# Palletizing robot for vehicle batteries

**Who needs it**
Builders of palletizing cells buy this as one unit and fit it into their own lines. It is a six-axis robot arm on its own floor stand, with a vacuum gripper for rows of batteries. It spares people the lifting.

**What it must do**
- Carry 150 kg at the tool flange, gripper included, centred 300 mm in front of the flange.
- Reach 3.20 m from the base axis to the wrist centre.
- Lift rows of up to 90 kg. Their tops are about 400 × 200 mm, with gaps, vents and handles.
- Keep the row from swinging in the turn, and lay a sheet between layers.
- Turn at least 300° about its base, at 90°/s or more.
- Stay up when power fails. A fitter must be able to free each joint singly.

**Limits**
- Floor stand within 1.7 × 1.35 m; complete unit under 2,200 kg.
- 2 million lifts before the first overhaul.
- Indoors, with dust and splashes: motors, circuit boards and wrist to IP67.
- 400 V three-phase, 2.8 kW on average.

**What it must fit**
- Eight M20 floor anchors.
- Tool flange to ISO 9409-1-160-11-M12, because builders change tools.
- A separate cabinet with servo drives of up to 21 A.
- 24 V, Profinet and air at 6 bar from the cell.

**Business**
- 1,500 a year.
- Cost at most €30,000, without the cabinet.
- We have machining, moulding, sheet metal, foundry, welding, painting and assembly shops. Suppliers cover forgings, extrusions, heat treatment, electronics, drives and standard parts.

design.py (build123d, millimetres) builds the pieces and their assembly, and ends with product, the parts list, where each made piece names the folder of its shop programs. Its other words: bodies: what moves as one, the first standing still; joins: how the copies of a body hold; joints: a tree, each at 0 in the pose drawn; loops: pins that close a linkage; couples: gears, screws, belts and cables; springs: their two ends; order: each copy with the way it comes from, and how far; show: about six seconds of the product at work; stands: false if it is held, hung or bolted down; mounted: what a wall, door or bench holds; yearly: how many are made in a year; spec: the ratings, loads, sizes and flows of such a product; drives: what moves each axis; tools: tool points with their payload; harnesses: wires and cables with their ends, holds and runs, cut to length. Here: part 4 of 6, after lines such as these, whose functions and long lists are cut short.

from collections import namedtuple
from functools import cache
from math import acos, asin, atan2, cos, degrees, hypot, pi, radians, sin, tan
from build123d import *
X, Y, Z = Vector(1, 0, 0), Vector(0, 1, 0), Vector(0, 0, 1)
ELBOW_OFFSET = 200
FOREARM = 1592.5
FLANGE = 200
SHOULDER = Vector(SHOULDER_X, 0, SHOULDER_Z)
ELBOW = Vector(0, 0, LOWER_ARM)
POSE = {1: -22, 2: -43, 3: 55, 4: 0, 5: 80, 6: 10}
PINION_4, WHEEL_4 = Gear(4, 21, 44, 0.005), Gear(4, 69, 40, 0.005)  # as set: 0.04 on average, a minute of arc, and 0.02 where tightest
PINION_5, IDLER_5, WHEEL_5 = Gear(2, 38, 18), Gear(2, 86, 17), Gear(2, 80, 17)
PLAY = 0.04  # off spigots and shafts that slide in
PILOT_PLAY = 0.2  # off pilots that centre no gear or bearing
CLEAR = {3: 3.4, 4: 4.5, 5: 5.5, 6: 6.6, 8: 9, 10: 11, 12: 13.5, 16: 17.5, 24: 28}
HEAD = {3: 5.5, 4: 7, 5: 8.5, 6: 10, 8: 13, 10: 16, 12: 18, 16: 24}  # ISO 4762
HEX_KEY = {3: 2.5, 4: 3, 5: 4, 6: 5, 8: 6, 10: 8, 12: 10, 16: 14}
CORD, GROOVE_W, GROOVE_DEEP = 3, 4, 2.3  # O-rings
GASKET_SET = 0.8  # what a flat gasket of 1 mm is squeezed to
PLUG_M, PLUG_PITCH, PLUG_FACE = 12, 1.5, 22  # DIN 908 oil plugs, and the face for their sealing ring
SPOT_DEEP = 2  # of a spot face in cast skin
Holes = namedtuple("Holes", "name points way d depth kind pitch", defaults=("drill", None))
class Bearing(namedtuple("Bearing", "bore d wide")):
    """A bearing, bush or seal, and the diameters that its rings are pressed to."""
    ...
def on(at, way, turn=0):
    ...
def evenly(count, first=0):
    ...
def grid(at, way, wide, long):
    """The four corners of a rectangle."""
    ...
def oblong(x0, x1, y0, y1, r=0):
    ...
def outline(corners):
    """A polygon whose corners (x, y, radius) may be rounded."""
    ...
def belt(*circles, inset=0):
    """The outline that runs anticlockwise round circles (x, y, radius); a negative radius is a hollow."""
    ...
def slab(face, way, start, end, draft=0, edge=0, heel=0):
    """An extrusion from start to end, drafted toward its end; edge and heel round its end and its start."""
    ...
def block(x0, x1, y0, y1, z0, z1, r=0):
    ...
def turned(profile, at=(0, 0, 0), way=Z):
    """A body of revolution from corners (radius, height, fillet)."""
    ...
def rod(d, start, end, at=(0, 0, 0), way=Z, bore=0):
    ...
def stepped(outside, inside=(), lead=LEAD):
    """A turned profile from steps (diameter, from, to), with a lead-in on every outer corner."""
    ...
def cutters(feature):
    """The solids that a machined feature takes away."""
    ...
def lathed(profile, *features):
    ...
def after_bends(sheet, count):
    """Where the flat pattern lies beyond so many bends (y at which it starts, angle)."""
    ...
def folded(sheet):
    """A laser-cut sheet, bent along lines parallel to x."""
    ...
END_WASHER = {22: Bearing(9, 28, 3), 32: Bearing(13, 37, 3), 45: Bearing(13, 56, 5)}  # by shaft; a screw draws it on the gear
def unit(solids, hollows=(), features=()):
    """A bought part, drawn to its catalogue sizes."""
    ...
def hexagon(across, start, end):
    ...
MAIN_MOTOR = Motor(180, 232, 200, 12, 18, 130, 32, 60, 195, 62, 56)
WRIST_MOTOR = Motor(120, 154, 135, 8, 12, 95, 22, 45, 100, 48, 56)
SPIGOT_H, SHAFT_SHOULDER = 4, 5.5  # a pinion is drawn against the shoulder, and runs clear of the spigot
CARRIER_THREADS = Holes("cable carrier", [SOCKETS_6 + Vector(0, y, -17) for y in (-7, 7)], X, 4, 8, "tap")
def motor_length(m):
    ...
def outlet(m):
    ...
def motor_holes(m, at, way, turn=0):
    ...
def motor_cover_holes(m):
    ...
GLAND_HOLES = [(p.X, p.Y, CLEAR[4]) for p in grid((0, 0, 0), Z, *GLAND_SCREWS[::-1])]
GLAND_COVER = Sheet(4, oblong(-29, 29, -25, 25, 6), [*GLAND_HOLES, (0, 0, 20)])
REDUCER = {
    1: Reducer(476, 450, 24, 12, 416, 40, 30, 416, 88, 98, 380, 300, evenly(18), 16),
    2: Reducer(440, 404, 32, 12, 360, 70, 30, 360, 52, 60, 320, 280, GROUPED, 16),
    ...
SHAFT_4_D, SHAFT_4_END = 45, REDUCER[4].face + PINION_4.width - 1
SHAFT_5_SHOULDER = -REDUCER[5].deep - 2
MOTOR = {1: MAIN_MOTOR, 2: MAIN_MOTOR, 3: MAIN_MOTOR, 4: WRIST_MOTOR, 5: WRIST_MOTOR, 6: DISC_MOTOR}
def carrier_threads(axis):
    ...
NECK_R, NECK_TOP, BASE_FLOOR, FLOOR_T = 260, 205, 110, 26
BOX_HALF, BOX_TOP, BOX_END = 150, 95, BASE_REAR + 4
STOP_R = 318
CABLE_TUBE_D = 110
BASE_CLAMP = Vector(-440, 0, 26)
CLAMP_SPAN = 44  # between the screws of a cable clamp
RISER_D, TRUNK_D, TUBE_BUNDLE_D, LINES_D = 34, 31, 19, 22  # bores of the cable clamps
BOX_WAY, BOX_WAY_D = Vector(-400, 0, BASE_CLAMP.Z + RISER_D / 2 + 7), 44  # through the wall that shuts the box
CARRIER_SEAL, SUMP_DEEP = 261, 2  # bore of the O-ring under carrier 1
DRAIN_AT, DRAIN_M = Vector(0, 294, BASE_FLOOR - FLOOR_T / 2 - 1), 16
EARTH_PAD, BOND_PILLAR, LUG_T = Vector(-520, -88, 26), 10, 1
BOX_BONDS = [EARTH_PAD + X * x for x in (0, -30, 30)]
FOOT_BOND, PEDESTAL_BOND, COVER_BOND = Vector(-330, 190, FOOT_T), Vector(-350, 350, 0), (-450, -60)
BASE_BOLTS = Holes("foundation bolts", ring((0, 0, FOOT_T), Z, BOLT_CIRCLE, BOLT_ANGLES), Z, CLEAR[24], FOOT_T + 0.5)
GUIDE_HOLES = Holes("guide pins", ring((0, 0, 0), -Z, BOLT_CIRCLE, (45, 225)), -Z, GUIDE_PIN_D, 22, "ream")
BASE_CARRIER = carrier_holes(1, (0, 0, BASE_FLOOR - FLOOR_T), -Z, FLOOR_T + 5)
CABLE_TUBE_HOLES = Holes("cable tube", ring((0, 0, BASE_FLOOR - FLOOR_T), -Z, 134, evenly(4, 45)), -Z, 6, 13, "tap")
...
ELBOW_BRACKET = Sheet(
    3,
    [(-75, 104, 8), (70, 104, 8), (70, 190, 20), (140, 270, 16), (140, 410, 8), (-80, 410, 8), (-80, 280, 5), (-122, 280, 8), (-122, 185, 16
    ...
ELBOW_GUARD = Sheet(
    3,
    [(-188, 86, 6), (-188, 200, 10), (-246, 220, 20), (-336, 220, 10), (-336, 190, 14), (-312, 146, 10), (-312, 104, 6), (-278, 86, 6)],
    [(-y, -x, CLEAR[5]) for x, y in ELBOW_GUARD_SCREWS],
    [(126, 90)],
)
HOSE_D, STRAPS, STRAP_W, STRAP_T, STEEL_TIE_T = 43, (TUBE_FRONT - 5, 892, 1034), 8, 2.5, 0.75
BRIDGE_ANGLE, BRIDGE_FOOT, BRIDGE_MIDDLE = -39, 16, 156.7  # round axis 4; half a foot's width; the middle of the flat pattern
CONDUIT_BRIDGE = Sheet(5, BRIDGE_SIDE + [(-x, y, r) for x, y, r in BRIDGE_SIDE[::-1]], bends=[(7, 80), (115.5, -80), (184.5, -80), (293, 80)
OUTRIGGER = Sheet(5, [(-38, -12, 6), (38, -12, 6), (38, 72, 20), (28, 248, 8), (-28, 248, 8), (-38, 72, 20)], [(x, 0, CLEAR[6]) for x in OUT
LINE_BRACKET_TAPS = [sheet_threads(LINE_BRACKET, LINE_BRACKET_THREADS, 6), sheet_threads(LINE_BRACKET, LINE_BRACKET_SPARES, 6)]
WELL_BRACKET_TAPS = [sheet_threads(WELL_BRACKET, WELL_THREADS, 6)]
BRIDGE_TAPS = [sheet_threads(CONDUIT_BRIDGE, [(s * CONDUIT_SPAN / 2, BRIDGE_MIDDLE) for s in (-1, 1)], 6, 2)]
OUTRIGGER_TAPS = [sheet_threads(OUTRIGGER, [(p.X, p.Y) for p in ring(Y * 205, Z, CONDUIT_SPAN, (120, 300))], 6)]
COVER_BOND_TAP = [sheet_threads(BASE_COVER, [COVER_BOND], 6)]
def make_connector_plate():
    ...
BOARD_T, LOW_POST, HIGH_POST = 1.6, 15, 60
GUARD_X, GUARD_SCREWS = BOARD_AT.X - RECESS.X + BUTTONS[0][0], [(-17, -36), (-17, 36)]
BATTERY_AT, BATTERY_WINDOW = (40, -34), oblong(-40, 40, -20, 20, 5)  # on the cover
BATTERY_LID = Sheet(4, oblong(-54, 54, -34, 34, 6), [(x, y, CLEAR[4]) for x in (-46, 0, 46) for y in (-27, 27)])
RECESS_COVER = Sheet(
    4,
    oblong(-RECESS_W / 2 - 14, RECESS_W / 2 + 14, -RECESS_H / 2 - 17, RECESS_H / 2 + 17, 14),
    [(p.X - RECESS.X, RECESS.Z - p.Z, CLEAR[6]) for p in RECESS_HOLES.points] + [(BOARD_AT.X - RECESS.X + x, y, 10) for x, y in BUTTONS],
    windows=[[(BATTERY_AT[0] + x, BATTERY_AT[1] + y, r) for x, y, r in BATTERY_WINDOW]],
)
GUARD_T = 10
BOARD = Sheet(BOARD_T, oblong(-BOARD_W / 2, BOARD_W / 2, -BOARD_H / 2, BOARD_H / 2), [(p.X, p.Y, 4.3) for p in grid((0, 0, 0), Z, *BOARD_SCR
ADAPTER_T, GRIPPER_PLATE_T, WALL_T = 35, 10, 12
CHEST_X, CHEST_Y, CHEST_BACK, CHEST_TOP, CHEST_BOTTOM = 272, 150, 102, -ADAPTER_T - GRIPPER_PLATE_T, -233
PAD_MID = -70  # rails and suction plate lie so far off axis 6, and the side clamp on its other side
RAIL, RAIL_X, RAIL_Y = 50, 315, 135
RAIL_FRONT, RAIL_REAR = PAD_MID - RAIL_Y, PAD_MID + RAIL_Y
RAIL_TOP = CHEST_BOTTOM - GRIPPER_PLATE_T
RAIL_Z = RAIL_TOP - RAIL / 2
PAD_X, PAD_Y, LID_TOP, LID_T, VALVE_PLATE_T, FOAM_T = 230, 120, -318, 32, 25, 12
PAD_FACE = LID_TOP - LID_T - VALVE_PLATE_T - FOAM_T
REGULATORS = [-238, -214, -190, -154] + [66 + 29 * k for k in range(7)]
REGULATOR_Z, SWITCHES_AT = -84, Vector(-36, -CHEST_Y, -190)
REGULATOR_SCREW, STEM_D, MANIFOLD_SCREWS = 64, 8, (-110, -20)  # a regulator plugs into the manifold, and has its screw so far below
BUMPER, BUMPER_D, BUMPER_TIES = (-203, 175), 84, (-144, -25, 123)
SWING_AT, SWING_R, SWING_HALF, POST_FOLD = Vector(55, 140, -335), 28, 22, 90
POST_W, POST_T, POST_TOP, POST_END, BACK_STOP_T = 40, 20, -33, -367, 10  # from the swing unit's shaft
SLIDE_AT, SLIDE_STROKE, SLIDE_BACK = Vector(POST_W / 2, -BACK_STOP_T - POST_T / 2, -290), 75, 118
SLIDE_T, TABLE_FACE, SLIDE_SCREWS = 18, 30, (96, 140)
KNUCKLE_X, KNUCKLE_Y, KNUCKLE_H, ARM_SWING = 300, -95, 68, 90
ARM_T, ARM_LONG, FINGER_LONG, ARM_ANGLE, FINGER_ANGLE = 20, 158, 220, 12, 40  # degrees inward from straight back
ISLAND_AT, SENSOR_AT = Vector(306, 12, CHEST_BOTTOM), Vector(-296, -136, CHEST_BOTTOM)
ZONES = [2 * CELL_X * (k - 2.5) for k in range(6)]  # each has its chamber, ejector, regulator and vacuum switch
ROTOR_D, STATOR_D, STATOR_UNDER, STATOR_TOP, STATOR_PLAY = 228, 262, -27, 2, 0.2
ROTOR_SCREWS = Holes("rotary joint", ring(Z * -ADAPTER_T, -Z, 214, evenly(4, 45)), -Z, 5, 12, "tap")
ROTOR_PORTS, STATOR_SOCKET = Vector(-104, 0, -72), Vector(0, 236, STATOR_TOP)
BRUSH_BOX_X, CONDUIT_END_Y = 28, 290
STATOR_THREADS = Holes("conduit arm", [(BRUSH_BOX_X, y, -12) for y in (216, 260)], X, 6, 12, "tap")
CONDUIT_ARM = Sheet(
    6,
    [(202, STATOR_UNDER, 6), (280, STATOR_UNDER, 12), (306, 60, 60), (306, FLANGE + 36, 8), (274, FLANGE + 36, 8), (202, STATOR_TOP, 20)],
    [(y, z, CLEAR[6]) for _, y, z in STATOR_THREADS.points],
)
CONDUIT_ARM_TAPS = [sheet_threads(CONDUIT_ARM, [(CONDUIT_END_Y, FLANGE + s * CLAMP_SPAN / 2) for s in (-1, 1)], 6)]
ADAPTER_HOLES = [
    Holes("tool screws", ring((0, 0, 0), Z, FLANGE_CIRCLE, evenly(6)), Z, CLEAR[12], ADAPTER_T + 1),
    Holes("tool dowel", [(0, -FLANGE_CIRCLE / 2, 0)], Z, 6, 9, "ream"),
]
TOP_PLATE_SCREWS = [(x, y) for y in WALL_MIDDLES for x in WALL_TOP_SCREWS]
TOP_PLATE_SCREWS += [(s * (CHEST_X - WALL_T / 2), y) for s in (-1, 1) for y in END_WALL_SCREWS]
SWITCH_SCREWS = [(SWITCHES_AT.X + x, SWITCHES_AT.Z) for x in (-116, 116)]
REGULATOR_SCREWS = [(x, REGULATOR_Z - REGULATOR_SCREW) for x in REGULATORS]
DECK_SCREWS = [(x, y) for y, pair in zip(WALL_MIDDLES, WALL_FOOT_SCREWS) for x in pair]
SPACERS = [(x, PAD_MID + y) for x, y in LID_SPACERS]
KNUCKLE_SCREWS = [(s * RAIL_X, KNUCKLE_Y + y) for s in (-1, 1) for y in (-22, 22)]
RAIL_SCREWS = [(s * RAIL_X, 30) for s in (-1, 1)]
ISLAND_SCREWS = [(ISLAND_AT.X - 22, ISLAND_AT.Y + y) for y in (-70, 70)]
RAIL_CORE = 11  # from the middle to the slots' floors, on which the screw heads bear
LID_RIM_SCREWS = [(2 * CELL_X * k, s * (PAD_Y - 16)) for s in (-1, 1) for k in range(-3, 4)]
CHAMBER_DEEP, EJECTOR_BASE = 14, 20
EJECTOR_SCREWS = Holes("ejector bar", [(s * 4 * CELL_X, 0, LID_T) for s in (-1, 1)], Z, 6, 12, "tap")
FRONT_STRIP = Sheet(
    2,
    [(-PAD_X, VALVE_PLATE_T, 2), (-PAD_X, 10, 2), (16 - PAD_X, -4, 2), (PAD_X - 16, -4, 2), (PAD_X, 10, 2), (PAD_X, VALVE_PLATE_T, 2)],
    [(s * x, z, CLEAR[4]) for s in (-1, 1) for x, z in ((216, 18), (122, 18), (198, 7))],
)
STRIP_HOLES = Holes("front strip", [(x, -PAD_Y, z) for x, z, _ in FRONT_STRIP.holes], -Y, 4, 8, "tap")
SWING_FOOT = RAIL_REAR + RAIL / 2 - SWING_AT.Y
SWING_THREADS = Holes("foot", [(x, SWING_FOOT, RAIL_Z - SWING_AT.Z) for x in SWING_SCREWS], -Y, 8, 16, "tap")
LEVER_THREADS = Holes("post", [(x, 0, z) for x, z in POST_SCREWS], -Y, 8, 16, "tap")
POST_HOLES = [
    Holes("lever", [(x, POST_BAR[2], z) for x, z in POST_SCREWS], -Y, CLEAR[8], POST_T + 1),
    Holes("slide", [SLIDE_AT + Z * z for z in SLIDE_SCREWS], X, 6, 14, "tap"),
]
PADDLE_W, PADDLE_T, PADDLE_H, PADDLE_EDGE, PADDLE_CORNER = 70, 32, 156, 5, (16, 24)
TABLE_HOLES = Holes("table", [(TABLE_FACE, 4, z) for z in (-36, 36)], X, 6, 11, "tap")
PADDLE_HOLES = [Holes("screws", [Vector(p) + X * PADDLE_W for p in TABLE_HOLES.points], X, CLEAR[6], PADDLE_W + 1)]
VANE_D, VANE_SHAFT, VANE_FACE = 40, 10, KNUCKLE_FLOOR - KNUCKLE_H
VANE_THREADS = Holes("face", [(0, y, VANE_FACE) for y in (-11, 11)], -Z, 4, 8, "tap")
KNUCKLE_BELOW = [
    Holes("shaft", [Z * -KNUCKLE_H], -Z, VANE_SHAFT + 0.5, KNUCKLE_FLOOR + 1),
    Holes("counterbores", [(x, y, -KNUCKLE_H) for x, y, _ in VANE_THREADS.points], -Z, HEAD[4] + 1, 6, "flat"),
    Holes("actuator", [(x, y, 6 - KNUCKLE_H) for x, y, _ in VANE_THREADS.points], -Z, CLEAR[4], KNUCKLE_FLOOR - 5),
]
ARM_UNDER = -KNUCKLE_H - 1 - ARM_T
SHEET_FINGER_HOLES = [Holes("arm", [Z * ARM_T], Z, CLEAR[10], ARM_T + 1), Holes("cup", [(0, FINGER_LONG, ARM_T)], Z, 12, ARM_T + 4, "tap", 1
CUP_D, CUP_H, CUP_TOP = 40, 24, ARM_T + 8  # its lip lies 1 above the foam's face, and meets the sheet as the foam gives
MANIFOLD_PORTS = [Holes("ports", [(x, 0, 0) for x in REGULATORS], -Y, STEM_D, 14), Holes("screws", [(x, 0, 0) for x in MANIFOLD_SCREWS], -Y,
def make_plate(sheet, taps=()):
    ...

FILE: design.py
def make_joint_stator():
    """Its brush box carries the socket."""
    pin, play = FLANGE - TORQUE_PIN.X, STATOR_PLAY
    tab = [block(ROTOR_D / 2 + 1, ROTOR_D / 2 + 9, -12, 12, 0, pin + 10, 2), rod(TORQUE_PIN_D + 2 * PLAY, 0, STATOR_D, Z * pin, X)]
    lug, eye = (Rot(0, 0, 90 + TORQUE_PIN_ANGLE) * solid for solid in tab)
    brush_box = block(-BRUSH_BOX_X, BRUSH_BOX_X, 0, STATOR_SOCKET.Y + 44, STATOR_UNDER, STATOR_TOP, 8)
    bores = [rod(ROTOR_D + 2 * play, STATOR_UNDER, STATOR_TOP), rod(ROTOR_D + 12 + 2 * play, STATOR_UNDER + 10 - play, STATOR_TOP - 10 + play)]
    return unit([turned(stepped([(STATOR_D, STATOR_UNDER, STATOR_TOP)], lead=2)), brush_box, lug], [*bores, eye], [STATOR_THREADS])


def make_torque_pin():
    return unit([rod(8, -10, 0), turned(stepped([(TORQUE_PIN_D, 0, 27)]))], [hexagon(5, 23, 27)])


def make_regulator():
    """Its stem points toward -z, and its body and knob hang toward -y."""
    body = [block(-9, 9, -56, 9, 0, 5, 3), block(-11, 11, -72, -50, 0, 22, 2), rod(13, 70, 84, Z * 11, -Y), rod(STEM_D - PLAY, -WALL_T - 12, 0)]
    return unit(body, [rod(CLEAR[4], 0, 22, Y * -REGULATOR_SCREW), rod(6, 50, 58, Z * 14, -Y), rod(5, -WALL_T - 12, 2)])


def make_gauge():
    dial = turned([(0, 7), (11.5, 7, 2), (11.5, 24), (10, 24), (10, 22), (0, 22)])
    return unit([dial, rod(6, 0, 58, Z * 14, -Y), on((0, -44, 14), -Y) * hexagon(10, 0, 6)])


def make_manifold():
    return unit([block(-252, 252, 0, 24, -14, 14, 2)], features=MANIFOLD_PORTS)


def make_switch_bank():
    places = [36 * k - 90 for k in range(6)]
    cases = [block(x - 17, x + 17, -15, 15, 2, 45, 3) for x in places]
    hollows = [block(x - 12, x + 12, -8, 10, 43, 46, 1) for x in places] + [rod(CLEAR[5], 0, 4, X * x) for x in (-116, 116)]
    return unit([block(-124, 124, -13, 13, 0, 4, 3), *cases], hollows)


def make_valve_island():
    valves = [block(-14, 32, y - 6.5, y + 6.5, 40, 100, 2) for y in (15 * (k - 3.5) for k in range(8))]
    holes = [rod(CLEAR[6], 0, 12, (x - ISLAND_AT.X, y - ISLAND_AT.Y, 0)) for x, y in ISLAND_SCREWS]
    return unit([block(-30, 32, -78, 78, 0, 12, 3), block(-30, 32, -63, 63, 10, 76, 3), *valves], holes)


def make_ejector_bar():
    silencers = [turned(stepped([(30, EJECTOR_BASE, 66)]), X * x) for x in ZONES]
    holes = [rod(CLEAR[6], 0, EJECTOR_BASE, X * x) for x, _, _ in EJECTOR_SCREWS.points] + [rod(12, 0, 40, X * x) for x in ZONES]
    return unit([block(ZONES[0] - 22, ZONES[-1] + 22, -19, 19, 0, EJECTOR_BASE, 4), *silencers], holes)


def make_sensor_head():
    return unit([rod(6, -22, 0), hexagon(10, 0, 3), rod(5, 3, 8)])


def make_flow_valve():
    return unit([rod(10, -10, 0), hexagon(12, 0, 5)], [rod(4, -10, 5)])


def make_sensor():
    return unit([block(-14, 10, -9, 9, 0, 12, 2), block(-26, -10, -9, 9, 0, 40, 2), rod(14, 20, 84, Z * 30, -X)], [rod(CLEAR[6], 0, 12)])


def make_swing_body():
    """A toggle head round the shaft, with its flat cylinder above and its foot toward the rail."""
    head = slab(outline([(-SWING_R, -SWING_R, SWING_R - 1), (SWING_R, -SWING_R, SWING_R - 1), (SWING_R, 90), (-SWING_R, 90)]), X, -SWING_HALF, SWING_HALF)
    rail = RAIL_Z - SWING_AT.Z
    foot = block(-SWING_HALF, SWING_HALF, SWING_FOOT, 0, rail - 22, rail + 22)
    return unit([head, foot, block(-SWING_HALF, SWING_HALF, -SWING_R, SWING_R, 90, 180, 12)], [rod(20.1, -SWING_HALF, SWING_HALF, way=X)], [SWING_THREADS])


def make_swing_lever():
    gap, half = SWING_HALF + 0.1, SWING_HALF + 10
    side = outline([(-16, 16, 15), (-16, -14, 10), (0, POST_TOP + 2), (0, -110), (20, -110, 6), (20, 16, 15)])
    cheeks = slab(side, X, -half, half) - block(-gap, gap, -30, 30, POST_TOP, 30)
    return unit([cheeks, rod(20, -half, half, way=X)], features=[LEVER_THREADS])


def make_slide_body():
    """It lies across the post, and carries a position switch on its front."""
    holes = [rod(d, start, SLIDE_T, Z * z, X) for z in SLIDE_SCREWS for d, start in ((CLEAR[6], 0), (HEAD[6] + 1, 8))]
    body = [block(0, SLIDE_T, -16, 16, -76, 155, 3), block(0, SLIDE_T, 0, SLIDE_BACK, -30, 30), block(3, 11, -24, -15, -28, 2)]
    return unit(body, [*holes, block(6, 14.1, -10, SLIDE_BACK - 6, -10.05, 10.05), block(6, SLIDE_T + 1, -10, SLIDE_BACK - 6, -5.05, 5.05)])


def make_slide_table():
    runner, back = (SLIDE_STROKE - 10, SLIDE_BACK - 6), SLIDE_T + 0.1
    table = [block(back, TABLE_FACE, -16, 16, -PADDLE_H / 2, PADDLE_H / 2), block(back, TABLE_FACE, 0, SLIDE_BACK, -30, 30)]
    return unit([*table, block(8, SLIDE_T + 2, *runner, -5, 5), block(6.05, 14.05, *runner, -10, 10)], features=[TABLE_HOLES])


def make_vane_body():
    return unit([turned(stepped([(VANE_D - PILOT_PLAY, VANE_FACE, -2)]))], [rod(VANE_SHAFT + PLAY, VANE_FACE, -8), rod(14.1, -44.05, -15.95)], [VANE_THREADS])


def make_vane_shaft():
    """With a flat for the arm's set screw."""
    shaft = turned(stepped([(VANE_SHAFT - PLAY, ARM_UNDER + 1, -44), (14, -44, -16), (VANE_SHAFT - PLAY, -16, -9)], lead=0.5))
    return unit([shaft], [block(-5, 5, -6, 1 - VANE_SHAFT / 2, ARM_UNDER, ARM_UNDER + ARM_T - 2)])


def make_sheet_cup():
    r = CUP_D / 2
    bellows = [(0, -10), (r - 10, -16), (r - 2, -CUP_H), (r, -CUP_H), (r - 8, -15), (r - 2, -10), (r - 10, -5), (r - 10, 0), (6, 0), (6, CUP_TOP), (0, CUP_TOP)]
    return unit([turned(bellows)], [rod(3, -12, CUP_TOP)])


def make_bumper():
    return unit([rod(BUMPER_D, *BUMPER, way=X)], [block(-300, 300, 1 - RAIL / 2, RAIL / 2 - 1, 1 - RAIL / 2, RAIL / 2 - 1)])


def make_rail_cap():
    return unit([block(-RAIL / 2, RAIL / 2, -RAIL / 2, RAIL / 2, 0, 4, 2), rod(8.58, -10, 0)])


# ---------------------------------------------------------------- standard parts

TWIN_CLAMP_Z = 30


def make_cap_screw(m, length):
    profile = [(0, -length), (m / 2 - 0.5, -length), (m / 2, 0.5 - length), (m / 2, 0), (HEAD[m] / 2, 0), (HEAD[m] / 2, 0.9 * m), (0.44 * HEAD[m], m), (0, m)]
    return unit([turned(profile)], [hexagon(HEX_KEY[m], 0.45 * m, m)])


def make_foundation_bolt():
    """Long enough for the foot and the whole of the pedestal's plate."""
    return unit([rod(24, -80, 0), hexagon(36, 0, 15)])


def make_ring(bore, d, wide):
    return unit([rod(d, 0, wide, bore=bore)])


def make_inner_ring(b, corner=0.3):
    race = (2 * b.bore + b.d) / 3
    outside = stepped([(race, 0, 0.3 * b.wide), (race + 4, 0.3 * b.wide, 0.7 * b.wide), (race, 0.7 * b.wide, b.wide)], lead=0.3)[:-2]
    return lathed(outside + stepped([(race, 0, b.wide)], [(b.bore, 0, b.wide)], corner)[4:])


def make_outer_ring(b):
    race, a, z = (2 * b.bore + b.d) / 3 + 0.06, 0.3 * b.wide - 0.03, 0.7 * b.wide + 0.03
    return lathed(stepped([(b.d, 0, b.wide)], [(race + 4.5, 0, 1), (race, 1, a), (race + 4, a, z), (race, z, b.wide - 1), (race + 4.5, b.wide - 1, b.wide)], 0.3))

def make_lip_seal(b):
    r, big = b.bore / 2, b.d / 2
    return lathed([(big, 0), (big, b.wide), (r + 1, b.wide), (r, b.wide / 3), (r, 1), (r + 2, 1), (r + 2.5, b.wide - 2), (big - 1.5, b.wide - 2), (big - 1.5, 0)])


def make_o_ring(bore):
    with BuildPart() as o_ring:
        Torus((bore + CORD) / 2, CORD / 2)
    return o_ring.part


def make_oil_plug(m=PLUG_M):
    return unit([rod(m, -9, 0), rod(m + 5, 0, 3)], [hexagon(m / 2, -4, 3)])


def make_oil_coupling():
    nipple = stepped([(30, 32, 37), (22, 37, 46), (18, 46, 50), (22, 50, 59)])
    return unit([rod(PLUG_M, -9, 0), rod(17, 0, 14), hexagon(36, 14, 32), turned(nipple)])


def make_stop_pad(pad):
    holes = [rod(d, start, pad.thick, X * (s * pad.span / 2)) for s in (-1, 1) for d, start in ((CLEAR[6], 0), (HEAD[6] + 1, pad.grip))]
    return unit([slab(outline(oblong(-pad.long / 2, pad.long / 2, -pad.wide / 2, pad.wide / 2, 5)), Z, 0, pad.thick, edge=2)], holes)


def make_damper(d, high, m, stud):
    return unit([turned([(0, 0), (d / 2, 0), (d / 2, high, 3), (0, high)]), rod(m, -stud, 0)])


def make_locknut():
    return unit([turned(stepped([(130, 0, LOCKNUT_T)], [(LOCKNUT_M, 0, LOCKNUT_T)]))], [Rot(0, 0, a) * block(61, 70, -5, 5, 0, LOCKNUT_T) for a in evenly(4)])


def make_tube_key():
    return unit(cutters(TUBE_KEYWAY._replace(at=(0, 0, 0), way=Z, high=16)))


def make_clamp(bore, span=CLAMP_SPAN):
    """Cable along y, screws along z."""
    holes = [rod(CLEAR[6], 0, bore + 14, X * (s * span / 2)) for s in (-1, 1)]
    return unit([block(-span / 2 - 8, span / 2 + 8, -12, 12, 0, bore + 14, 6)], [*holes, cable_bore(bore, Z * (bore / 2 + 7))])


def cable_bore(bore, at):
    r = bore / 2
    return turned([(0, -13), (r + 2.5, -13), (r, -8), (r, 8), (r + 2.5, 13), (0, 13)], at, Y)


TWIN_CLAMP_THREADS = clamp_holes((0, 0, 0), -Z, X)._replace(depth=10)


def make_twin_clamp():
    bores = [cable_bore(d, (x, 0, TWIN_CLAMP_Z)) for d, x in ((TRUNK_D, 22), (LINES_D, -22))]
    return unit([block(-44, 44, -12, 12, 0, 52, 4)], bores, [TWIN_CLAMP_THREADS])


def make_grommet(d, bore):
    return lathed(stepped([(d + 0.21 * (d - bore), -20, 0), (d + 8, 0, 4)], [(bore, -20, 4)]))


def make_bulkhead_fitting():
    return unit([hexagon(20, 0, 6), rod(16, -12, 22)], [rod(8, -12, 22)])


ELBOW_BOX_THREADS = Holes("feet", [X * (s * ELBOW_BOX_SPAN / 2) for s in (-1, 1)], -Z, 6, 11, "tap")
ELBOW_BOX_W, ELBOW_BOX_H, ELBOW_BOX_DEEP = 100, 66, 68


def make_elbow_box():
    """With its lid, and the lid's four sunk screws."""
    w, h, seam = ELBOW_BOX_W / 2, ELBOW_BOX_H / 2, ELBOW_BOX_DEEP
    body = [block(-w, w, -h, h, 0, seam, 7), block(2 - w, w - 2, 2 - h, h - 2, 0, seam + 2, 5), slab(outline(oblong(-w, w, -h, h, 7)), Z, seam + 1.5, seam + 12, edge=3)]
    corners = grid(Z * (seam + 8), Z, ELBOW_BOX_W - 18, ELBOW_BOX_H - 18)
    return unit(body, [cut for p in corners for cut in (rod(10, 0, 4, p, bore=7), Pos(p) * hexagon(3, 1, 4))], [ELBOW_BOX_THREADS])


def make_earth_nut():
    return unit([hexagon(10, 0, 5.2)], [rod(6, 0, 5.2)])


def make_earth_stud(stub, pillar):
    return unit([rod(6, -stub, pillar + 9), hexagon(10, 0, pillar)])


def make_hose_strap():
    """A band round the forearm and over a foot of the conduit's bridge."""
    way = (0, 0, TUBE_R), *((TUBE_R + CONDUIT_BRIDGE.t - 0.5, s * BRIDGE_FOOT, 0.5) for s in (-1, 1))
    return unit([slab(belt(*way, inset=-STEEL_TIE_T), Z, -STRAP_W / 2, STRAP_W / 2)], [slab(belt(*way), Z, -STRAP_W, STRAP_W)])


# ---------------------------------------------------------------- where the links stand

FLOOR = Rot(0, 0, -POSE[1])
BASE = FLOOR * Pos(0, 0, PEDESTAL)
FRAME = Pos(0, 0, PEDESTAL)
LOWER = FRAME * Pos(SHOULDER) * Rot(0, POSE[2], 0)
UPPER = LOWER * Pos(ELBOW) * Rot(0, POSE[3], 0)
TUBE = UPPER * on(AXIS_4, X)
WRIST = UPPER * Pos(FOREARM, 0, ELBOW_OFFSET)
TILT = WRIST * Rot(0, POSE[5], 0)
STATOR = TILT * Pos(FLANGE, 0, 0) * Rot(0, -90, 0)
TOOL = STATOR * Rot(0, 0, -POSE[6])
BALANCER = FRAME * Plane(TRUNNION, x_dir=BALANCER_WAY.cross(Y), z_dir=BALANCER_WAY).location

PISTON = BALANCER * Pos(0, 0, ROD_REAR)
SPRING_AT = {name: BALANCER * Pos(0, 0, SPRING_REAR - s.step) for name, s in SPRINGS.items()}
EYE = BALANCER * Pos(0, 0, BALANCER_SPAN)
EXTENSION = TUBE * Pos(0, 0, TUBE_FRONT)
DISC = TOOL * Rot(180, 0, 0)
CONNECTORS = BASE * on(X * (BOX_END - GASKET_SET - CONNECTOR_PLATE.t), X)
BOX_LID = BASE * Pos(0, 0, BOX_TOP + GASKET_SET)
BOND_STUDS = [BASE * Pos(p) for p in (*BOX_BONDS, FOOT_BOND, PEDESTAL_BOND)] + [BOX_LID * on((*COVER_BOND, 0), -Z)]
EARTH_LUG = CONNECTORS * Pos(EARTH_Y, SOCKET_Z, CONNECTOR_PLATE.t + EARTH_PILLAR)
EARTH_NUTS = [CONNECTORS * on((EARTH_Y, SOCKET_Z, 0), -Z), BOX_LID * Pos(*COVER_BOND, BASE_COVER.t), EARTH_LUG * Pos(0, 0, LUG_T)]
EARTH_NUTS += [stud * Pos(0, 0, BOND_PILLAR + LUG_T) for stud in BOND_STUDS]
BRACKET = FRAME * on(Y * BRACKET_Y, -Y)
LINE_STEM = BRACKET * after_bends(LINE_BRACKET, 2) * Pos(0, 0, -LINE_PLATE.t)
DISH = LINE_STEM * after_bends(LINE_PLATE, 1) * Pos(*DISH_AT, LINE_PLATE.t)
WELL = FRAME * Pos(-92, 0, DECK + 4) * Rot(0, 0, -90)
ELBOW_PLATE = UPPER * on(Y * MOTOR_3_Y, Y)
ELBOW_BOX = ELBOW_PLATE * on(ELBOW_BOX_AT, -Z)
RECESS_LID = FRAME * on(RECESS + Y * GASKET_SET, Y)
BATTERY = RECESS_LID * Pos(*BATTERY_AT, RECESS_COVER.t + GASKET_SET)
LOW_BOARD = FRAME * on(BOARD_AT + Y * LOW_POST, Y)
HIGH_BOARD = LOW_BOARD * Pos(0, 0, BOARD_T + HIGH_POST)
GUARD = RECESS_LID * Pos(GUARD_X, 0, RECESS_COVER.t)
PARTITION = EXTENSION * Pos(0, 0, GASKET_SET - JOINT_DEEP)
SHOULDER_PADS, ELBOW_PADS = ([LOWER * seat.location for seat in seats] for seats in (DAMPERS_2, DAMPERS_3))
REGULATOR_PLACES = [TOOL * on((x, -CHEST_Y, REGULATOR_Z), -Y) for x in REGULATORS]
POST = TOOL * Pos(SWING_AT)
SLIDE = POST * Pos(SLIDE_AT)
SUCTION = TOOL * Pos(0, PAD_MID, PAD_FACE + FOAM_T)
VACUUM_LID = SUCTION * Pos(0, 0, VALVE_PLATE_T)
EJECTORS = VACUUM_LID * Pos(0, 0, LID_T)
PIVOTS = {s: TOOL * Pos(s * KNUCKLE_X, KNUCKLE_Y, RAIL_TOP - RAIL) for s in (-1, 1)}
KNUCKLES = [pivot * Rot(0, 0, 90 - 90 * s) for s, pivot in PIVOTS.items()]
VANE_SHAFTS = [pivot * Rot(0, 0, s * ARM_ANGLE) for s, pivot in PIVOTS.items()]
SHEET_ARMS = [shaft * Pos(0, 0, ARM_UNDER) for shaft in VANE_SHAFTS]
FINGERS = [arm * Pos(0, ARM_LONG, ARM_T) * Rot(0, 0, s * (FINGER_ANGLE - ARM_ANGLE)) for s, arm in zip(PIVOTS, SHEET_ARMS)]
HOSE_STRAPS = [TUBE * Pos(0, 0, z) * Rot(0, 0, BRIDGE_ANGLE) for z in STRAPS[1:]]
BRIDGE = HOSE_STRAPS[0] * on(X * TUBE_R, X)
OUTRIGGER_FOOT = WRIST * Plane(OUTRIGGER_AT, x_dir=OUTRIGGER_WAY, z_dir=Y).location
STATOR_SIDE = STATOR * on(X * BRUSH_BOX_X, X)

CASE_AT = {
    1: FRAME * on(Z * FRAME_UNDER, -Z),
    2: FRAME * on(SHOULDER + Y * CHEEK_Y, -Y),
    3: UPPER * on(Y * DRUM_Y, -Y),
    4: UPPER * on(DRIVE_4 + X * GEARHEAD_4_X, -X),
    5: WRIST * on(Y * (-WRIST_HALF - REDUCER[5].thick), Y),
    6: TILT * on(X * TILT_NOSE, X),
}
CARRIER_AT = {
    1: BASE * on(Z * FRAME_UNDER, -Z),
    2: LOWER * on(Y * CHEEK_Y, -Y),
    3: LOWER * on(ELBOW + Y * DRUM_Y, -Y),
    4: CASE_AT[4],
    5: TILT * on(Y * (-WRIST_HALF - REDUCER[5].thick), Y),
    6: DISC * Pos(0, 0, TILT_NOSE - FLANGE),
}
MOTOR_AT = {
    1: FRAME * on(MOTOR_1_AT, Z),
    2: FRAME * on(SHOULDER + Y * CHEEK_BACK, Y, 90),
    3: UPPER * on(Y * MOTOR_3_Y, Y),
    4: UPPER * on(DRIVE_4 + X * (GEARHEAD_4_X + REDUCER[4].deep), X),
    5: WRIST * on(MOTOR_5_AT, Y, 180),
    6: TILT * on(X * (TILT_NOSE - REDUCER[6].deep), -X),
}
# Pinions and wheels are turned so that a tooth of one stands in a gap of the other
ROTOR_AT = {**MOTOR_AT, 1: MOTOR_AT[1] * Rot(0, 0, MOTOR_1_ANGLE), 5: MOTOR_AT[5] * Rot(0, 0, 180 / PINION_5.teeth)}
INPUT_AT = {**CASE_AT, 1: CASE_AT[1] * Rot(0, 0, -MOTOR_1_ANGLE), 2: CASE_AT[2] * Rot(0, 0, -90), 5: CASE_AT[5] * Rot(0, 0, 180 / WHEEL_5.teeth)}
WHEEL_1_AT = INPUT_AT[1] * on(Z * -48, -Z)
PINION_4_AT = CARRIER_AT[4] * Pos(0, 0, REDUCER[4].face)
GEAR_ENDS = {  # where the end washers lie
    "pinion 1": ROTOR_AT[1] * on(Z * (-SHAFT_SHOULDER - PINION_1_SEAT), -Z),
    "pinion 4": PINION_4_AT * Pos(0, 0, PINION_4.width),
    "pinion 5": ROTOR_AT[5] * on(Z * (-SHAFT_SHOULDER - PINION_5_SEAT), -Z),
    "wheel 5": INPUT_AT[5] * on(Z * (SHAFT_5_SHOULDER - WHEEL_5.width), -Z),
}
IDLER_AT = WRIST * on((IDLER_X, GEARS_5_Y, 0), Y)
BOXED = (1, 2, 3, 4, 5)  # motors with a connection box
COVER_AT = {**{k: MOTOR_AT[k] * Pos(0, 0, motor_length(MOTOR[k])) for k in BOXED}, 6: TILT * on(X * TILT_BACK, -X)}
OUTLET_AT = {k: MOTOR_AT[k] * on(outlet(MOTOR[k]), X) for k in BOXED}
GLAND_AT = {k: OUTLET_AT[k] * Pos(0, 0, GASKET_SET + GLAND_COVER.t) for k in BOXED}
CARRIER_FOOT = MOTOR_AT[6] * on(sum(CARRIER_THREADS.points, Vector()) / 2, X, 180)
CARRIER_HEAD = CARRIER_FOOT * after_bends(CABLE_CARRIER, 2) * Pos(0, CARRIER_LINE, CABLE_CARRIER.t)
IN_GROOVE = GROOVE_DEEP - CORD / 2


def clamp_at(frame, holes, back=0):
    """A clamp's place over its two screw holes, or on the far face of a sheet that is "back" thick."""
    a, b = map(Vector, holes.points[:2])
    way = -holes.way if back else holes.way
    return frame * Plane((a + b) / 2 + way * back, x_dir=b - a, z_dir=way).location


RISER_CLAMPS = [clamp_at(BASE, clamp_holes(BASE_CLAMP, Z, Y)), clamp_at(WELL, WELL_BRACKET_TAPS[0], WELL_BRACKET.t)]
TRUNK_CLAMPS = [clamp_at(FRAME, HORN_HOLES), clamp_at(UPPER, TOP_HOLES[0])]
WRIST_CLAMPS = [clamp_at(UPPER, clamp_holes(REAR_CLAMP, -X, Z)), clamp_at(TUBE, clamp_holes(TUBE_CLAMP, -X, Y))]
LINE_CLAMPS = [clamp_at(BRACKET, LINE_BRACKET_TAPS[0]), clamp_at(UPPER, TOP_HOLES[1]), clamp_at(FRAME, DECK_CLAMP_HOLES)]
LINE_CLAMPS += [clamp_at(STATOR_SIDE, CONDUIT_ARM_TAPS[0], CONDUIT_ARM.t)]
HOSE_CLAMPS = [clamp_at(BRIDGE, BRIDGE_TAPS[0]), clamp_at(UPPER, CONDUIT_HOLES), clamp_at(OUTRIGGER_FOOT, OUTRIGGER_TAPS[0], OUTRIGGER.t)]
TWIN_CLAMPS = [LOWER * on(p + Y * ARM_CLAMP_WALL, Y) for p in ARM_CLAMPS]
OIL_PLUGS = [FRAME * on(OIL_1[1], Z), *(FRAME * on(p, Y) for p in OIL_2), *(UPPER * on(p, Y) for p in OIL_3)]
OIL_PLUGS += [*(UPPER * on(p, -X) for p in OIL_4), *(WRIST * on(p, -Y) for p in OIL_5)]


def over(frame, holes, grip=0):
    """Places of screw heads, so far above their holes."""
    return [frame * on(Vector(p) + holes.way * grip, holes.way) for p in holes.points]


def heads(frame, points, z, way=Z):
    return [frame * on((*p[:2], z), way) for p in points]


def on_clamp(place, bore, span=CLAMP_SPAN):
    return heads(place, [(s * span / 2, 0) for s in (-1, 1)], bore + 14)


def on_pad(place, pad):
    return heads(place, [(s * pad.span / 2, 0) for s in (-1, 1)], pad.grip)


# What each set of ISO 4762 screws holds: thread, length and places. Class 12.9 on reducers, forearm and balancer,
# 8.8 elsewhere. All go in with thread locker, which also seals those that run through into oil.
SCREWS = {
    "centre wheel": (8, 30, over(WHEEL_1_AT, WHEEL_1_HOLES)),
    "case 1": (12, 50, over(FRAME, CASE_1, REDUCER[1].thick)),
    "case 2": (12, 50, over(FRAME, CASE_2, REDUCER[2].thick)),
    "case 3": (12, 45, over(UPPER, CASE_3, REDUCER[3].thick)),
    "case 4": (8, 30, over(UPPER, CASE_4, REDUCER[4].thick)),
    "case 5": (8, 25, over(WRIST, CASE_5, REDUCER[5].thick)),
    "case 6": (8, 30, over(TILT, CASE_6, REDUCER[6].thick)),
    "carrier 1": (16, 50, over(BASE, BASE_CARRIER)),
    "carrier 2": (16, 50, over(LOWER, CARRIER_2)),
    "carrier 3": (12, 45, over(LOWER, CARRIER_3)),
    "pinion 1": (12, 25, [GEAR_ENDS["pinion 1"] * Pos(0, 0, END_WASHER[MAIN_MOTOR.shaft].wide)]),
    "pinion 4": (12, 25, [GEAR_ENDS["pinion 4"] * Pos(0, 0, END_WASHER[SHAFT_4_D].wide)]),
    "pinion 5": (8, 25, [GEAR_ENDS["pinion 5"] * Pos(0, 0, END_WASHER[WRIST_MOTOR.shaft].wide)]),
    "wheel 5": (8, 16, [GEAR_ENDS["wheel 5"] * Pos(0, 0, END_WASHER[WRIST_MOTOR.shaft].wide)]),
    "carrier 5": (10, 80, over(TILT, CARRIER_5, REDUCER[5].face + REDUCER[5].deep - 12)),
    "carrier 6": (10, 25, over(CARRIER_AT[6], carrier_threads(6), 8)),
    **{f"motor {k}": (m.m, 35 if m.m == 12 else 25, over(MOTOR_AT[k], motor_holes(m, (0, 0, 0), Z), m.flange)) for k, m in MOTOR.items()},
    **{f"cover {k}": (5, 12, over(COVER_AT[k], motor_cover_holes(m))) for k, m in MOTOR.items()},
    **{f"outlet {k}": (4, 12, heads(GLAND_AT[k], GLAND_HOLES, 0)) for k in BOXED},
    "cable tube": (6, 16, over(BASE, CABLE_TUBE_HOLES, 6)),
    "base cover": (6, 12, over(BASE, BASE_COVER_HOLES, BASE_COVER.t + GASKET_SET)),
    "connector plate": (6, 12, over(BASE, CONNECTOR_HOLES, CONNECTOR_PLATE.t + GASKET_SET)),
    "power socket": (4, 10, heads(CONNECTORS * Pos(POWER_Y, SOCKET_Z), map(tuple, POWER_SCREWS), CONNECTOR_PLATE.t)),
    "well bracket": (6, 16, over(FRAME, WELL_HOLES, WELL_BRACKET.t)),
    "blocks": (16, 65, over(FRAME, BLOCK_HOLES, BLOCK_FOOT + BLOCK_WASHER.wide)),
    **{f"shoulder damper {k}": (6, 16, on_pad(p, SHOULDER_DAMPER)) for k, p in enumerate(SHOULDER_PADS, 1)},
    **{f"elbow damper {k}": (6, 16, on_pad(p, ELBOW_DAMPER)) for k, p in enumerate(ELBOW_PADS, 1)},
    "guide sleeve": (8, 25, over(BALANCER, GUIDE_SCREWS, GUIDE_FLANGE)),
    "piston": (10, 40, over(PISTON, ROD_SCREWS, PISTON_T - 4 - SPOT_DEEP)),
    "end plate": (10, 25, over(BALANCER, END_PLATE_HOLES, END_PLATE.t)),
    "service cap": (6, 12, over(BALANCER * Pos(0, 0, BALANCER_REAR - END_PLATE.t), SERVICE_HOLES, SERVICE_CAP.t)),
    "balancer pin": (12, 50, [LOWER * on(CRANK - Y * (EAR_OUT + 6), -Y)]),
    "line bracket": (8, 16, over(FRAME, BRACKET_HOLES, LINE_BRACKET.t)),
    "spare holes": (6, 8, over(BRACKET, LINE_BRACKET_TAPS[1])),
    "line plate": (6, 10, heads(LINE_STEM, LINE_PLATE_SCREWS, 0, -Z)),
    "line dish": (6, 12, over(DISH, DISH_HOLES[1], LINE_PLATE.t)),
    "boards": (4, 8, heads(HIGH_BOARD, BOARD.holes, BOARD_T)),
    "recess cover": (6, 12, over(FRAME, RECESS_HOLES, RECESS_COVER.t + GASKET_SET)),
    "battery lid": (4, 10, heads(BATTERY, BATTERY_LID.holes, BATTERY_LID.t)),
    "button guard": (4, 16, heads(GUARD, GUARD_SCREWS, GUARD_T)),
    "gear cover": (6, 20, over(UPPER, GEAR_CASE_HOLES, GEAR_COVER_RIM)),
    "elbow bracket": (8, 16, over(UPPER, ELBOW_BRACKET_HOLES, ELBOW_BRACKET.t)),
    "elbow box": (6, 12, over(ELBOW_BOX, ELBOW_BOX_THREADS, ELBOW_BRACKET.t)),
    "elbow guard": (5, 8, heads(ELBOW_PLATE, ELBOW_GUARD_SCREWS, -ELBOW_GUARD.t, -Z)),
    "extender": (12, 40, over(TUBE, TUBE_END, EXTENDER_FLANGE)),
    "wrist": (12, 40, over(WRIST, WRIST_HOLES, EXTENDER_FLANGE)),
    "side cover": (6, 12, over(TUBE, SIDE_COVER_HOLES, SIDE_COVER.t)),
    "support hub": (8, 20, over(WRIST, HUB_HOLES, 8)),
    "idler pin": (10, 80, [IDLER_AT * on(Z * -2.5, -Z)]),
    "oval cover": (8, 45, over(WRIST, OVAL_HOLES, OVAL_GRIP)),
    "heat shield": (6, 10, over(WRIST, SHIELD_HOLES, HEAT_SHIELD.t)),
    "cable carrier": (4, 8, over(MOTOR_AT[6], CARRIER_THREADS, CABLE_CARRIER.t)),
    "cable cover": (6, 30, over(WRIST, CABLE_COVER_HOLES, CABLE_COVER_GRIP)),
    **{f"riser clamp {k}": (6, 60, on_clamp(p, RISER_D)) for k, p in enumerate(RISER_CLAMPS, 1)},
    **{f"trunk clamp {k}": (6, 50, on_clamp(p, TRUNK_D)) for k, p in enumerate(TRUNK_CLAMPS, 1)},
    **{f"wrist clamp {k}": (6, 45, on_clamp(p, TUBE_BUNDLE_D)) for k, p in enumerate(WRIST_CLAMPS, 1)},
    **{f"line clamp {k}": (6, 45, on_clamp(p, LINES_D)) for k, p in enumerate(LINE_CLAMPS, 1)},
    "twin clamps": (6, 40, over(LOWER, ARM_CLAMP_HOLES)),
    "tool": (12, 60, heads(TOOL, map(tuple, ADAPTER_HOLES[0].points), CHEST_TOP, -Z)),
    "top plate": (6, 25, heads(TOOL, TOP_PLATE_SCREWS, -ADAPTER_T)),
    "rotary joint": (5, 20, over(TOOL, ROTOR_SCREWS, GRIPPER_PLATE_T)),
    **{f"hose clamp {k}": (6, 65, on_clamp(p, HOSE_D, CONDUIT_SPAN)) for k, p in enumerate(HOSE_CLAMPS, 1)},

    "outrigger": (6, 16, over(WRIST, OUTRIGGER_HOLES, OUTRIGGER.t)),
    "conduit arm": (6, 16, over(STATOR, STATOR_THREADS, CONDUIT_ARM.t)),
    "manifold": (4, 30, [TOOL * on((x, WALL_T + 24 - CHEST_Y, REGULATOR_Z), Y) for x in MANIFOLD_SCREWS]),
    "regulators": (4, 30, heads(TOOL * on(Y * -CHEST_Y, -Y), REGULATOR_SCREWS, 22)),
    "switch bank": (5, 12, heads(TOOL * on(Y * -CHEST_Y, -Y), SWITCH_SCREWS, 4)),
    "deck": (6, 25, heads(TOOL, DECK_SCREWS, RAIL_TOP, -Z)),
    "left rail": (10, 55, [TOOL * on((-RAIL_X - RAIL_CORE, y, RAIL_Z), -X) for y in (RAIL_FRONT, RAIL_REAR)]),
    "right rail": (10, 55, [TOOL * on((RAIL_X + RAIL_CORE, y, RAIL_Z), X) for y in (RAIL_FRONT, RAIL_REAR)]),
    "rails": (6, 45, heads(TOOL, RAIL_SCREWS, RAIL_Z - RAIL_CORE, -Z)),
    "knuckles": (6, 70, heads(TOOL, KNUCKLE_SCREWS, CHEST_BOTTOM)),
    **{f"actuator {k}": (4, 12, over(p, KNUCKLE_BELOW[-1])) for k, p in enumerate(KNUCKLES, 1)},
    **{f"finger {k}": (10, 35, over(p, SHEET_FINGER_HOLES[0])) for k, p in enumerate(FINGERS, 1)},
    "swing unit": (8, 50, over(POST, SWING_THREADS, RAIL / 2 + RAIL_CORE)),
    "post": (8, 45, over(POST, POST_HOLES[0])),
    "slide": (6, 20, over(POST, POST_HOLES[1], 8)),
    "paddle": (6, 80, over(SLIDE, PADDLE_HOLES[0])),
    "front strip": (4, 8, over(SUCTION, STRIP_HOLES, FRONT_STRIP.t)),
    "spacers": (10, 100, heads(TOOL, SPACERS, CHEST_BOTTOM)),
    "valve plate": (6, 45, heads(VACUUM_LID, LID_RIM_SCREWS, LID_T)),
    "ejector bar": (6, 30, over(VACUUM_LID, EJECTOR_SCREWS, EJECTOR_BASE)),
    "island": (6, 20, heads(TOOL, [*ISLAND_SCREWS, tuple(SENSOR_AT)], CHEST_BOTTOM + 12)),
}
SCREW_PLACES, SCREW_NAMES = {}, {}
for use, (thread, length, places) in SCREWS.items():
    same = SCREW_PLACES.setdefault((thread, length), [])
    SCREW_NAMES[use] = [f"Screw M{thread}x{length}-{len(same) + k + 1}" for k in range(len(places))]
    same += places


def copies(piece, places):
    """Copies that share one solid."""
    return [Part(piece.wrapped.Moved(place.wrapped)) for place in places]


def screws(m, length):
    return copies(make_cap_screw(m, length), SCREW_PLACES[m, length])


def motors(kind, places):
    return [places[k] for k, m in MOTOR.items() if m == kind]


if __name__ == "__main__":
    eye_bearing = EYE * on(Y * (EYE_BEARING.wide / 2), -Y)
    trunnions = [FRAME * on(TRUNNION + way * TRUNNION_ROOT, way) for way in (-Y, Y)]
    idler_bearings = [IDLER_AT, IDLER_AT * Pos(0, 0, 15)]
    assembly = Compound(children=[
        FLOOR * Pos(0, 0, PEDESTAL - PLATE_T) * make_pedestal_plate(),  # Pedestal plate-1
        *[FLOOR * Pos(BEAM_REAR, s * BEAM_Y, SHOE_T + BEAM_H / 2) * make_beam(LONG_BEAM) for s in (-1, 1)],  # Long beam
        *[FLOOR * Pos(x, -CROSS_BEAM.long / 2, SHOE_T + BEAM_H / 2) * Rot(0, 0, 90) * make_beam(CROSS_BEAM) for x in CROSS_BEAMS],  # Cross beam
        *[FLOOR * Pos(BEAM_REAR, s * (PLATE_HALF - 30), PEDESTAL - PLATE_T / 2) * make_beam(DECK_RAIL) for s in (-1, 1)],  # Deck rail
        *copies(folded(BEAM_CAP), [FLOOR * on((BEAM_FRONT, s * BEAM_Y, SHOE_T + BEAM_H / 2), X) for s in (-1, 1)]),  # Beam cap
        *copies(folded(SHOE), [FLOOR * Pos(x, s * BEAM_Y) * Rot(0, 0, 90 - 90 * s) for x in SHOES for s in (-1, 1)]),  # Shoe
        *copies(folded(BEAM_STRAP), [FLOOR * Pos(BEAM_STRAP_X) * Rot(0, 0, a) * on(Y * -(BEAM_Y + BEAM_W / 2), -Y) for a in (0, 180)]),  # Beam strap
        BASE * Pos(GUIDE_HOLES.points[0]) * make_guide_pin(),  # Guide pin-1
        BASE * Plane(GUIDE_HOLES.points[1], x_dir=GUIDE_HOLES.points[1], z_dir=Z).location * make_guide_pin(True),  # Diamond pin-1
        BASE * make_base(),  # Base-1
        *copies(make_ring(25, 44, 4), over(BASE, BASE_BOLTS)),  # Foundation washer
        *copies(make_foundation_bolt(), over(BASE, BASE_BOLTS, 4)),  # Foundation bolt
        BASE * Pos(0, 0, BOX_TOP) * folded(BASE_GASKET),  # Base gasket-1
        BOX_LID * make_plate(BASE_COVER, COVER_BOND_TAP),  # Base cover-1
        BASE * on(BOX_WAY, -X) * make_grommet(BOX_WAY_D, RISER_D),  # Base grommet-1
        CONNECTORS * Pos(0, 0, CONNECTOR_PLATE.t) * folded(CONNECTOR_GASKET),  # Connector gasket-1
        CONNECTORS * make_connector_plate(),  # Connector plate-1
        CONNECTORS * on((POWER_Y, SOCKET_Z, 0), -Z) * make_power_socket(),  # Power socket-1
        CONNECTORS * on((SIGNAL_Y, SOCKET_Z, 0), -Z) * make_signal_socket(),  # Signal socket-1
        CONNECTORS * Pos(SIGNAL_Y, SOCKET_Z, CONNECTOR_PLATE.t) * make_socket_nut(),  # Socket nut-1
        CONNECTORS * Pos(EARTH_Y, SOCKET_Z, CONNECTOR_PLATE.t) * make_earth_stud(18, EARTH_PILLAR),  # Earth stud-1
        *copies(make_earth_stud(9, BOND_PILLAR), BOND_STUDS),  # Bonding stud
        *copies(make_earth_nut(), EARTH_NUTS),  # Earth nut
        BASE * Pos(0, 0, BASE_FLOOR - FLOOR_T - 6) * make_cable_tube(),  # Cable tube-1
        BASE * Pos(0, 0, BASE_FLOOR - FLOOR_T + IN_GROOVE) * make_o_ring(CABLE_TUBE_D),  # O-ring 110-1
        BASE * Pos(0, 0, BASE_FLOOR - IN_GROOVE) * make_o_ring(CARRIER_SEAL),  # O-ring 261-1
        FRAME * make_frame(),  # Frame-1
        FRAME * Pos(0, 0, DECK - 8) * make_lip_seal(Bearing(CABLE_TUBE_D - PILOT_PLAY, 130, 12)),  # Cable tube seal-1
        WHEEL_1_AT * make_wheel_1(),  # Centre wheel-1
        ROTOR_AT[1] * on(Z * -SHAFT_SHOULDER, -Z) * make_pinion_1(),  # Pinion 1-1
        FRAME * Pos(STOP_R, 0, STOP_BOSS_Z - 160) * make_stop_pin(),  # Stop pin-1
        FRAME * on((STOP_R + STOP_PIN_D / 2 + 27, 0, STOP_BOSS_Z + 20), X) * make_set_screw(10, 30),  # Stop pin screw-1
        FRAME * on(OIL_1[0], Z) * make_oil_coupling(),  # Oil coupling-1
        *copies(make_oil_plug(), OIL_PLUGS),  # Oil plug
        BASE * on(DRAIN_AT, Y) * make_oil_plug(DRAIN_M),  # Drain plug-1
        LOWER * make_lower_arm(),  # Lower arm-1
        *copies(make_stop_pad(SHOULDER_DAMPER), SHOULDER_PADS),  # Shoulder damper
        *copies(make_stop_pad(ELBOW_DAMPER), ELBOW_PADS),  # Elbow damper
        *copies(make_damper(24, 15, 6, 8), [WRIST * on(p, X) for p in DAMPERS_5]),  # Wrist damper
        BALANCER * make_balancer_housing(),  # Balancer housing-1
        BALANCER * Pos(0, 0, GUIDE_SEAT) * make_guide_sleeve(),  # Guide sleeve-1
        *copies(make_ring(*BUSH), [BALANCER * Pos(0, 0, GUIDE_SEAT + z) for z in (-GUIDE_LONG, 5 - BUSH.wide)]),  # Guide bush
        BALANCER * Pos(0, 0, GUIDE_SEAT + 5) * make_lip_seal(WIPER),  # Rod seal-1
        PISTON * make_rod(),  # Balancer rod-1
        PISTON * make_piston(),  # Piston-1
        SPRING_AT["Outer"] * make_spring(SPRINGS["Outer"]),  # Outer spring-1
        SPRING_AT["Middle"] * make_spring(SPRINGS["Middle"]),  # Middle spring-1
        SPRING_AT["Inner"] * make_spring(SPRINGS["Inner"]),  # Inner spring-1
        BALANCER * Pos(0, 0, BALANCER_REAR - END_PLATE.t) * make_end_plate(),  # End plate-1
        BALANCER * Pos(0, 0, BALANCER_REAR - END_PLATE.t - SERVICE_CAP.t) * folded(SERVICE_CAP),  # Service cap-1
        EYE * make_rod_eye(),  # Rod eye-1
        eye_bearing * make_outer_ring(EYE_BEARING),  # Eye bearing outer-1
        eye_bearing * make_inner_ring(EYE_BEARING),  # Eye bearing inner-1
        LOWER * on(CRANK, -Y) * make_balancer_pin(),  # Balancer pin-1
        LOWER * on(CRANK, -Y) * make_pin_sleeve(),  # Pin sleeve-1
        *copies(make_inner_ring(TRUNNION_BEARING), trunnions),  # Trunnion bearing inner
        *copies(make_outer_ring(TRUNNION_BEARING), trunnions),  # Trunnion bearing outer
        *copies(make_ring(*DOWEL_SLEEVE), [FRAME * Pos(p) for p in SLEEVE_SEATS]),  # Dowel sleeve
        *copies(make_ring(*BLOCK_WASHER), over(FRAME, BLOCK_HOLES, BLOCK_FOOT)),  # Block washer
        *copies(make_bearing_block(), [FRAME * Pos(p + Z * BLOCK_DROP) * Rot(0, 0, a) for p, a in zip(BLOCK_SEATS, (0, 180))]),  # Bearing block
        UPPER * make_arm_housing(),  # Arm housing-1
        UPPER * make_gear_cover(),  # Gear cover-1
        TUBE * make_arm_tube(),  # Arm tube-1
        TUBE * Pos(0, 0, FRONT_BEARING_X) * make_outer_ring(FRONT_BEARING),  # Front bearing outer-1
        TUBE * Pos(0, 0, FRONT_BEARING_X) * make_inner_ring(FRONT_BEARING, SHOULDER_FILLET),  # Front bearing inner-1
        TUBE * on(Z * REAR_BEARING_X, -Z) * make_outer_ring(REAR_BEARING),  # Rear bearing outer-1
        TUBE * on(Z * REAR_BEARING_X, -Z) * make_inner_ring(REAR_BEARING),  # Rear bearing inner-1
        TUBE * Pos(0, 0, SHOULDER_4 + 1.5) * make_lip_seal(FRONT_SEAL),  # Front seal-1
        TUBE * on(Z * -246, -Z) * make_lip_seal(REAR_SEAL),  # Rear seal-1
        TUBE * on(TUBE_KEYWAY.at, X) * make_tube_key(),  # Tube key-1
        TUBE * Pos(0, 0, WHEEL_4_SHOULDER) * make_ring(*PRELOAD_SHIM),  # Preload shim-1
        TUBE * Pos(0, 0, WHEEL_4_X) * make_wheel_4(),  # Wheel 4-1
        TUBE * Pos(0, 0, WHEEL_4_X - LOCKNUT_T) * make_locknut(),  # Locknut-1
        PINION_4_AT * make_pinion_4(),  # Pinion 4-1
        UPPER * on(BORE_4, X) * make_eccentric_ring(),  # Eccentric ring-1
        UPPER * on(LOCK_AT + LOCK_WAY * (ECCENTRIC.d / 2 - PLAY + 20), LOCK_WAY) * make_set_screw(6, 20),  # Ring lock screw-1
        PARTITION * Pos(0, 0, -GASKET_SET) * folded(BULKHEAD_GASKET),  # Bulkhead gasket-1
        PARTITION * folded(BULKHEAD),  # Bulkhead-1
        PARTITION * on((0, 0, 0), -Z) * make_grommet(BULKHEAD_WAY, BULKHEAD_BUNDLE),  # Bulkhead grommet-1
        TUBE * Plane((SIDE_COVER_X - SIDE_COVER.t, 0, SIDE_COVER_Z), x_dir=Y, z_dir=X).location * folded(SIDE_COVER),  # Side cover-1
        EXTENSION * make_extender(),  # Extender-1
        WRIST * make_wrist_housing(),  # Wrist housing-1
        WRIST * make_oval_cover(),  # Oval cover-1
        WRIST * make_cable_cover(),  # Cable cover-1
        WRIST * on(Y * WRIST_HALF, Y) * folded(HEAT_SHIELD),  # Heat shield-1
        CARRIER_FOOT * folded(CABLE_CARRIER),  # Cable carrier-1
        ROTOR_AT[5] * on(Z * -SHAFT_SHOULDER, -Z) * make_pinion_5(),  # Pinion 5-1
        IDLER_AT * make_idler_5(),  # Idler 5-1
        *copies(make_outer_ring(IDLER_BEARING), idler_bearings),  # Idler bearing outer
        *copies(make_inner_ring(IDLER_BEARING), idler_bearings),  # Idler bearing inner
        IDLER_AT * Pos(0, 0, 12) * make_ring(25.1, 31, 3),  # Idler shim-1
        IDLER_AT * Pos(0, 0, -2.5) * make_ring(10.5, 30, 2.5),  # Idler washer-1
        WRIST * on((IDLER_X, -WRIST_HALF, 0), -Y) * make_idler_pin(),  # Idler pin-1
        INPUT_AT[5] * on(Z * SHAFT_5_SHOULDER, -Z) * make_wheel_5(),  # Wheel 5-1
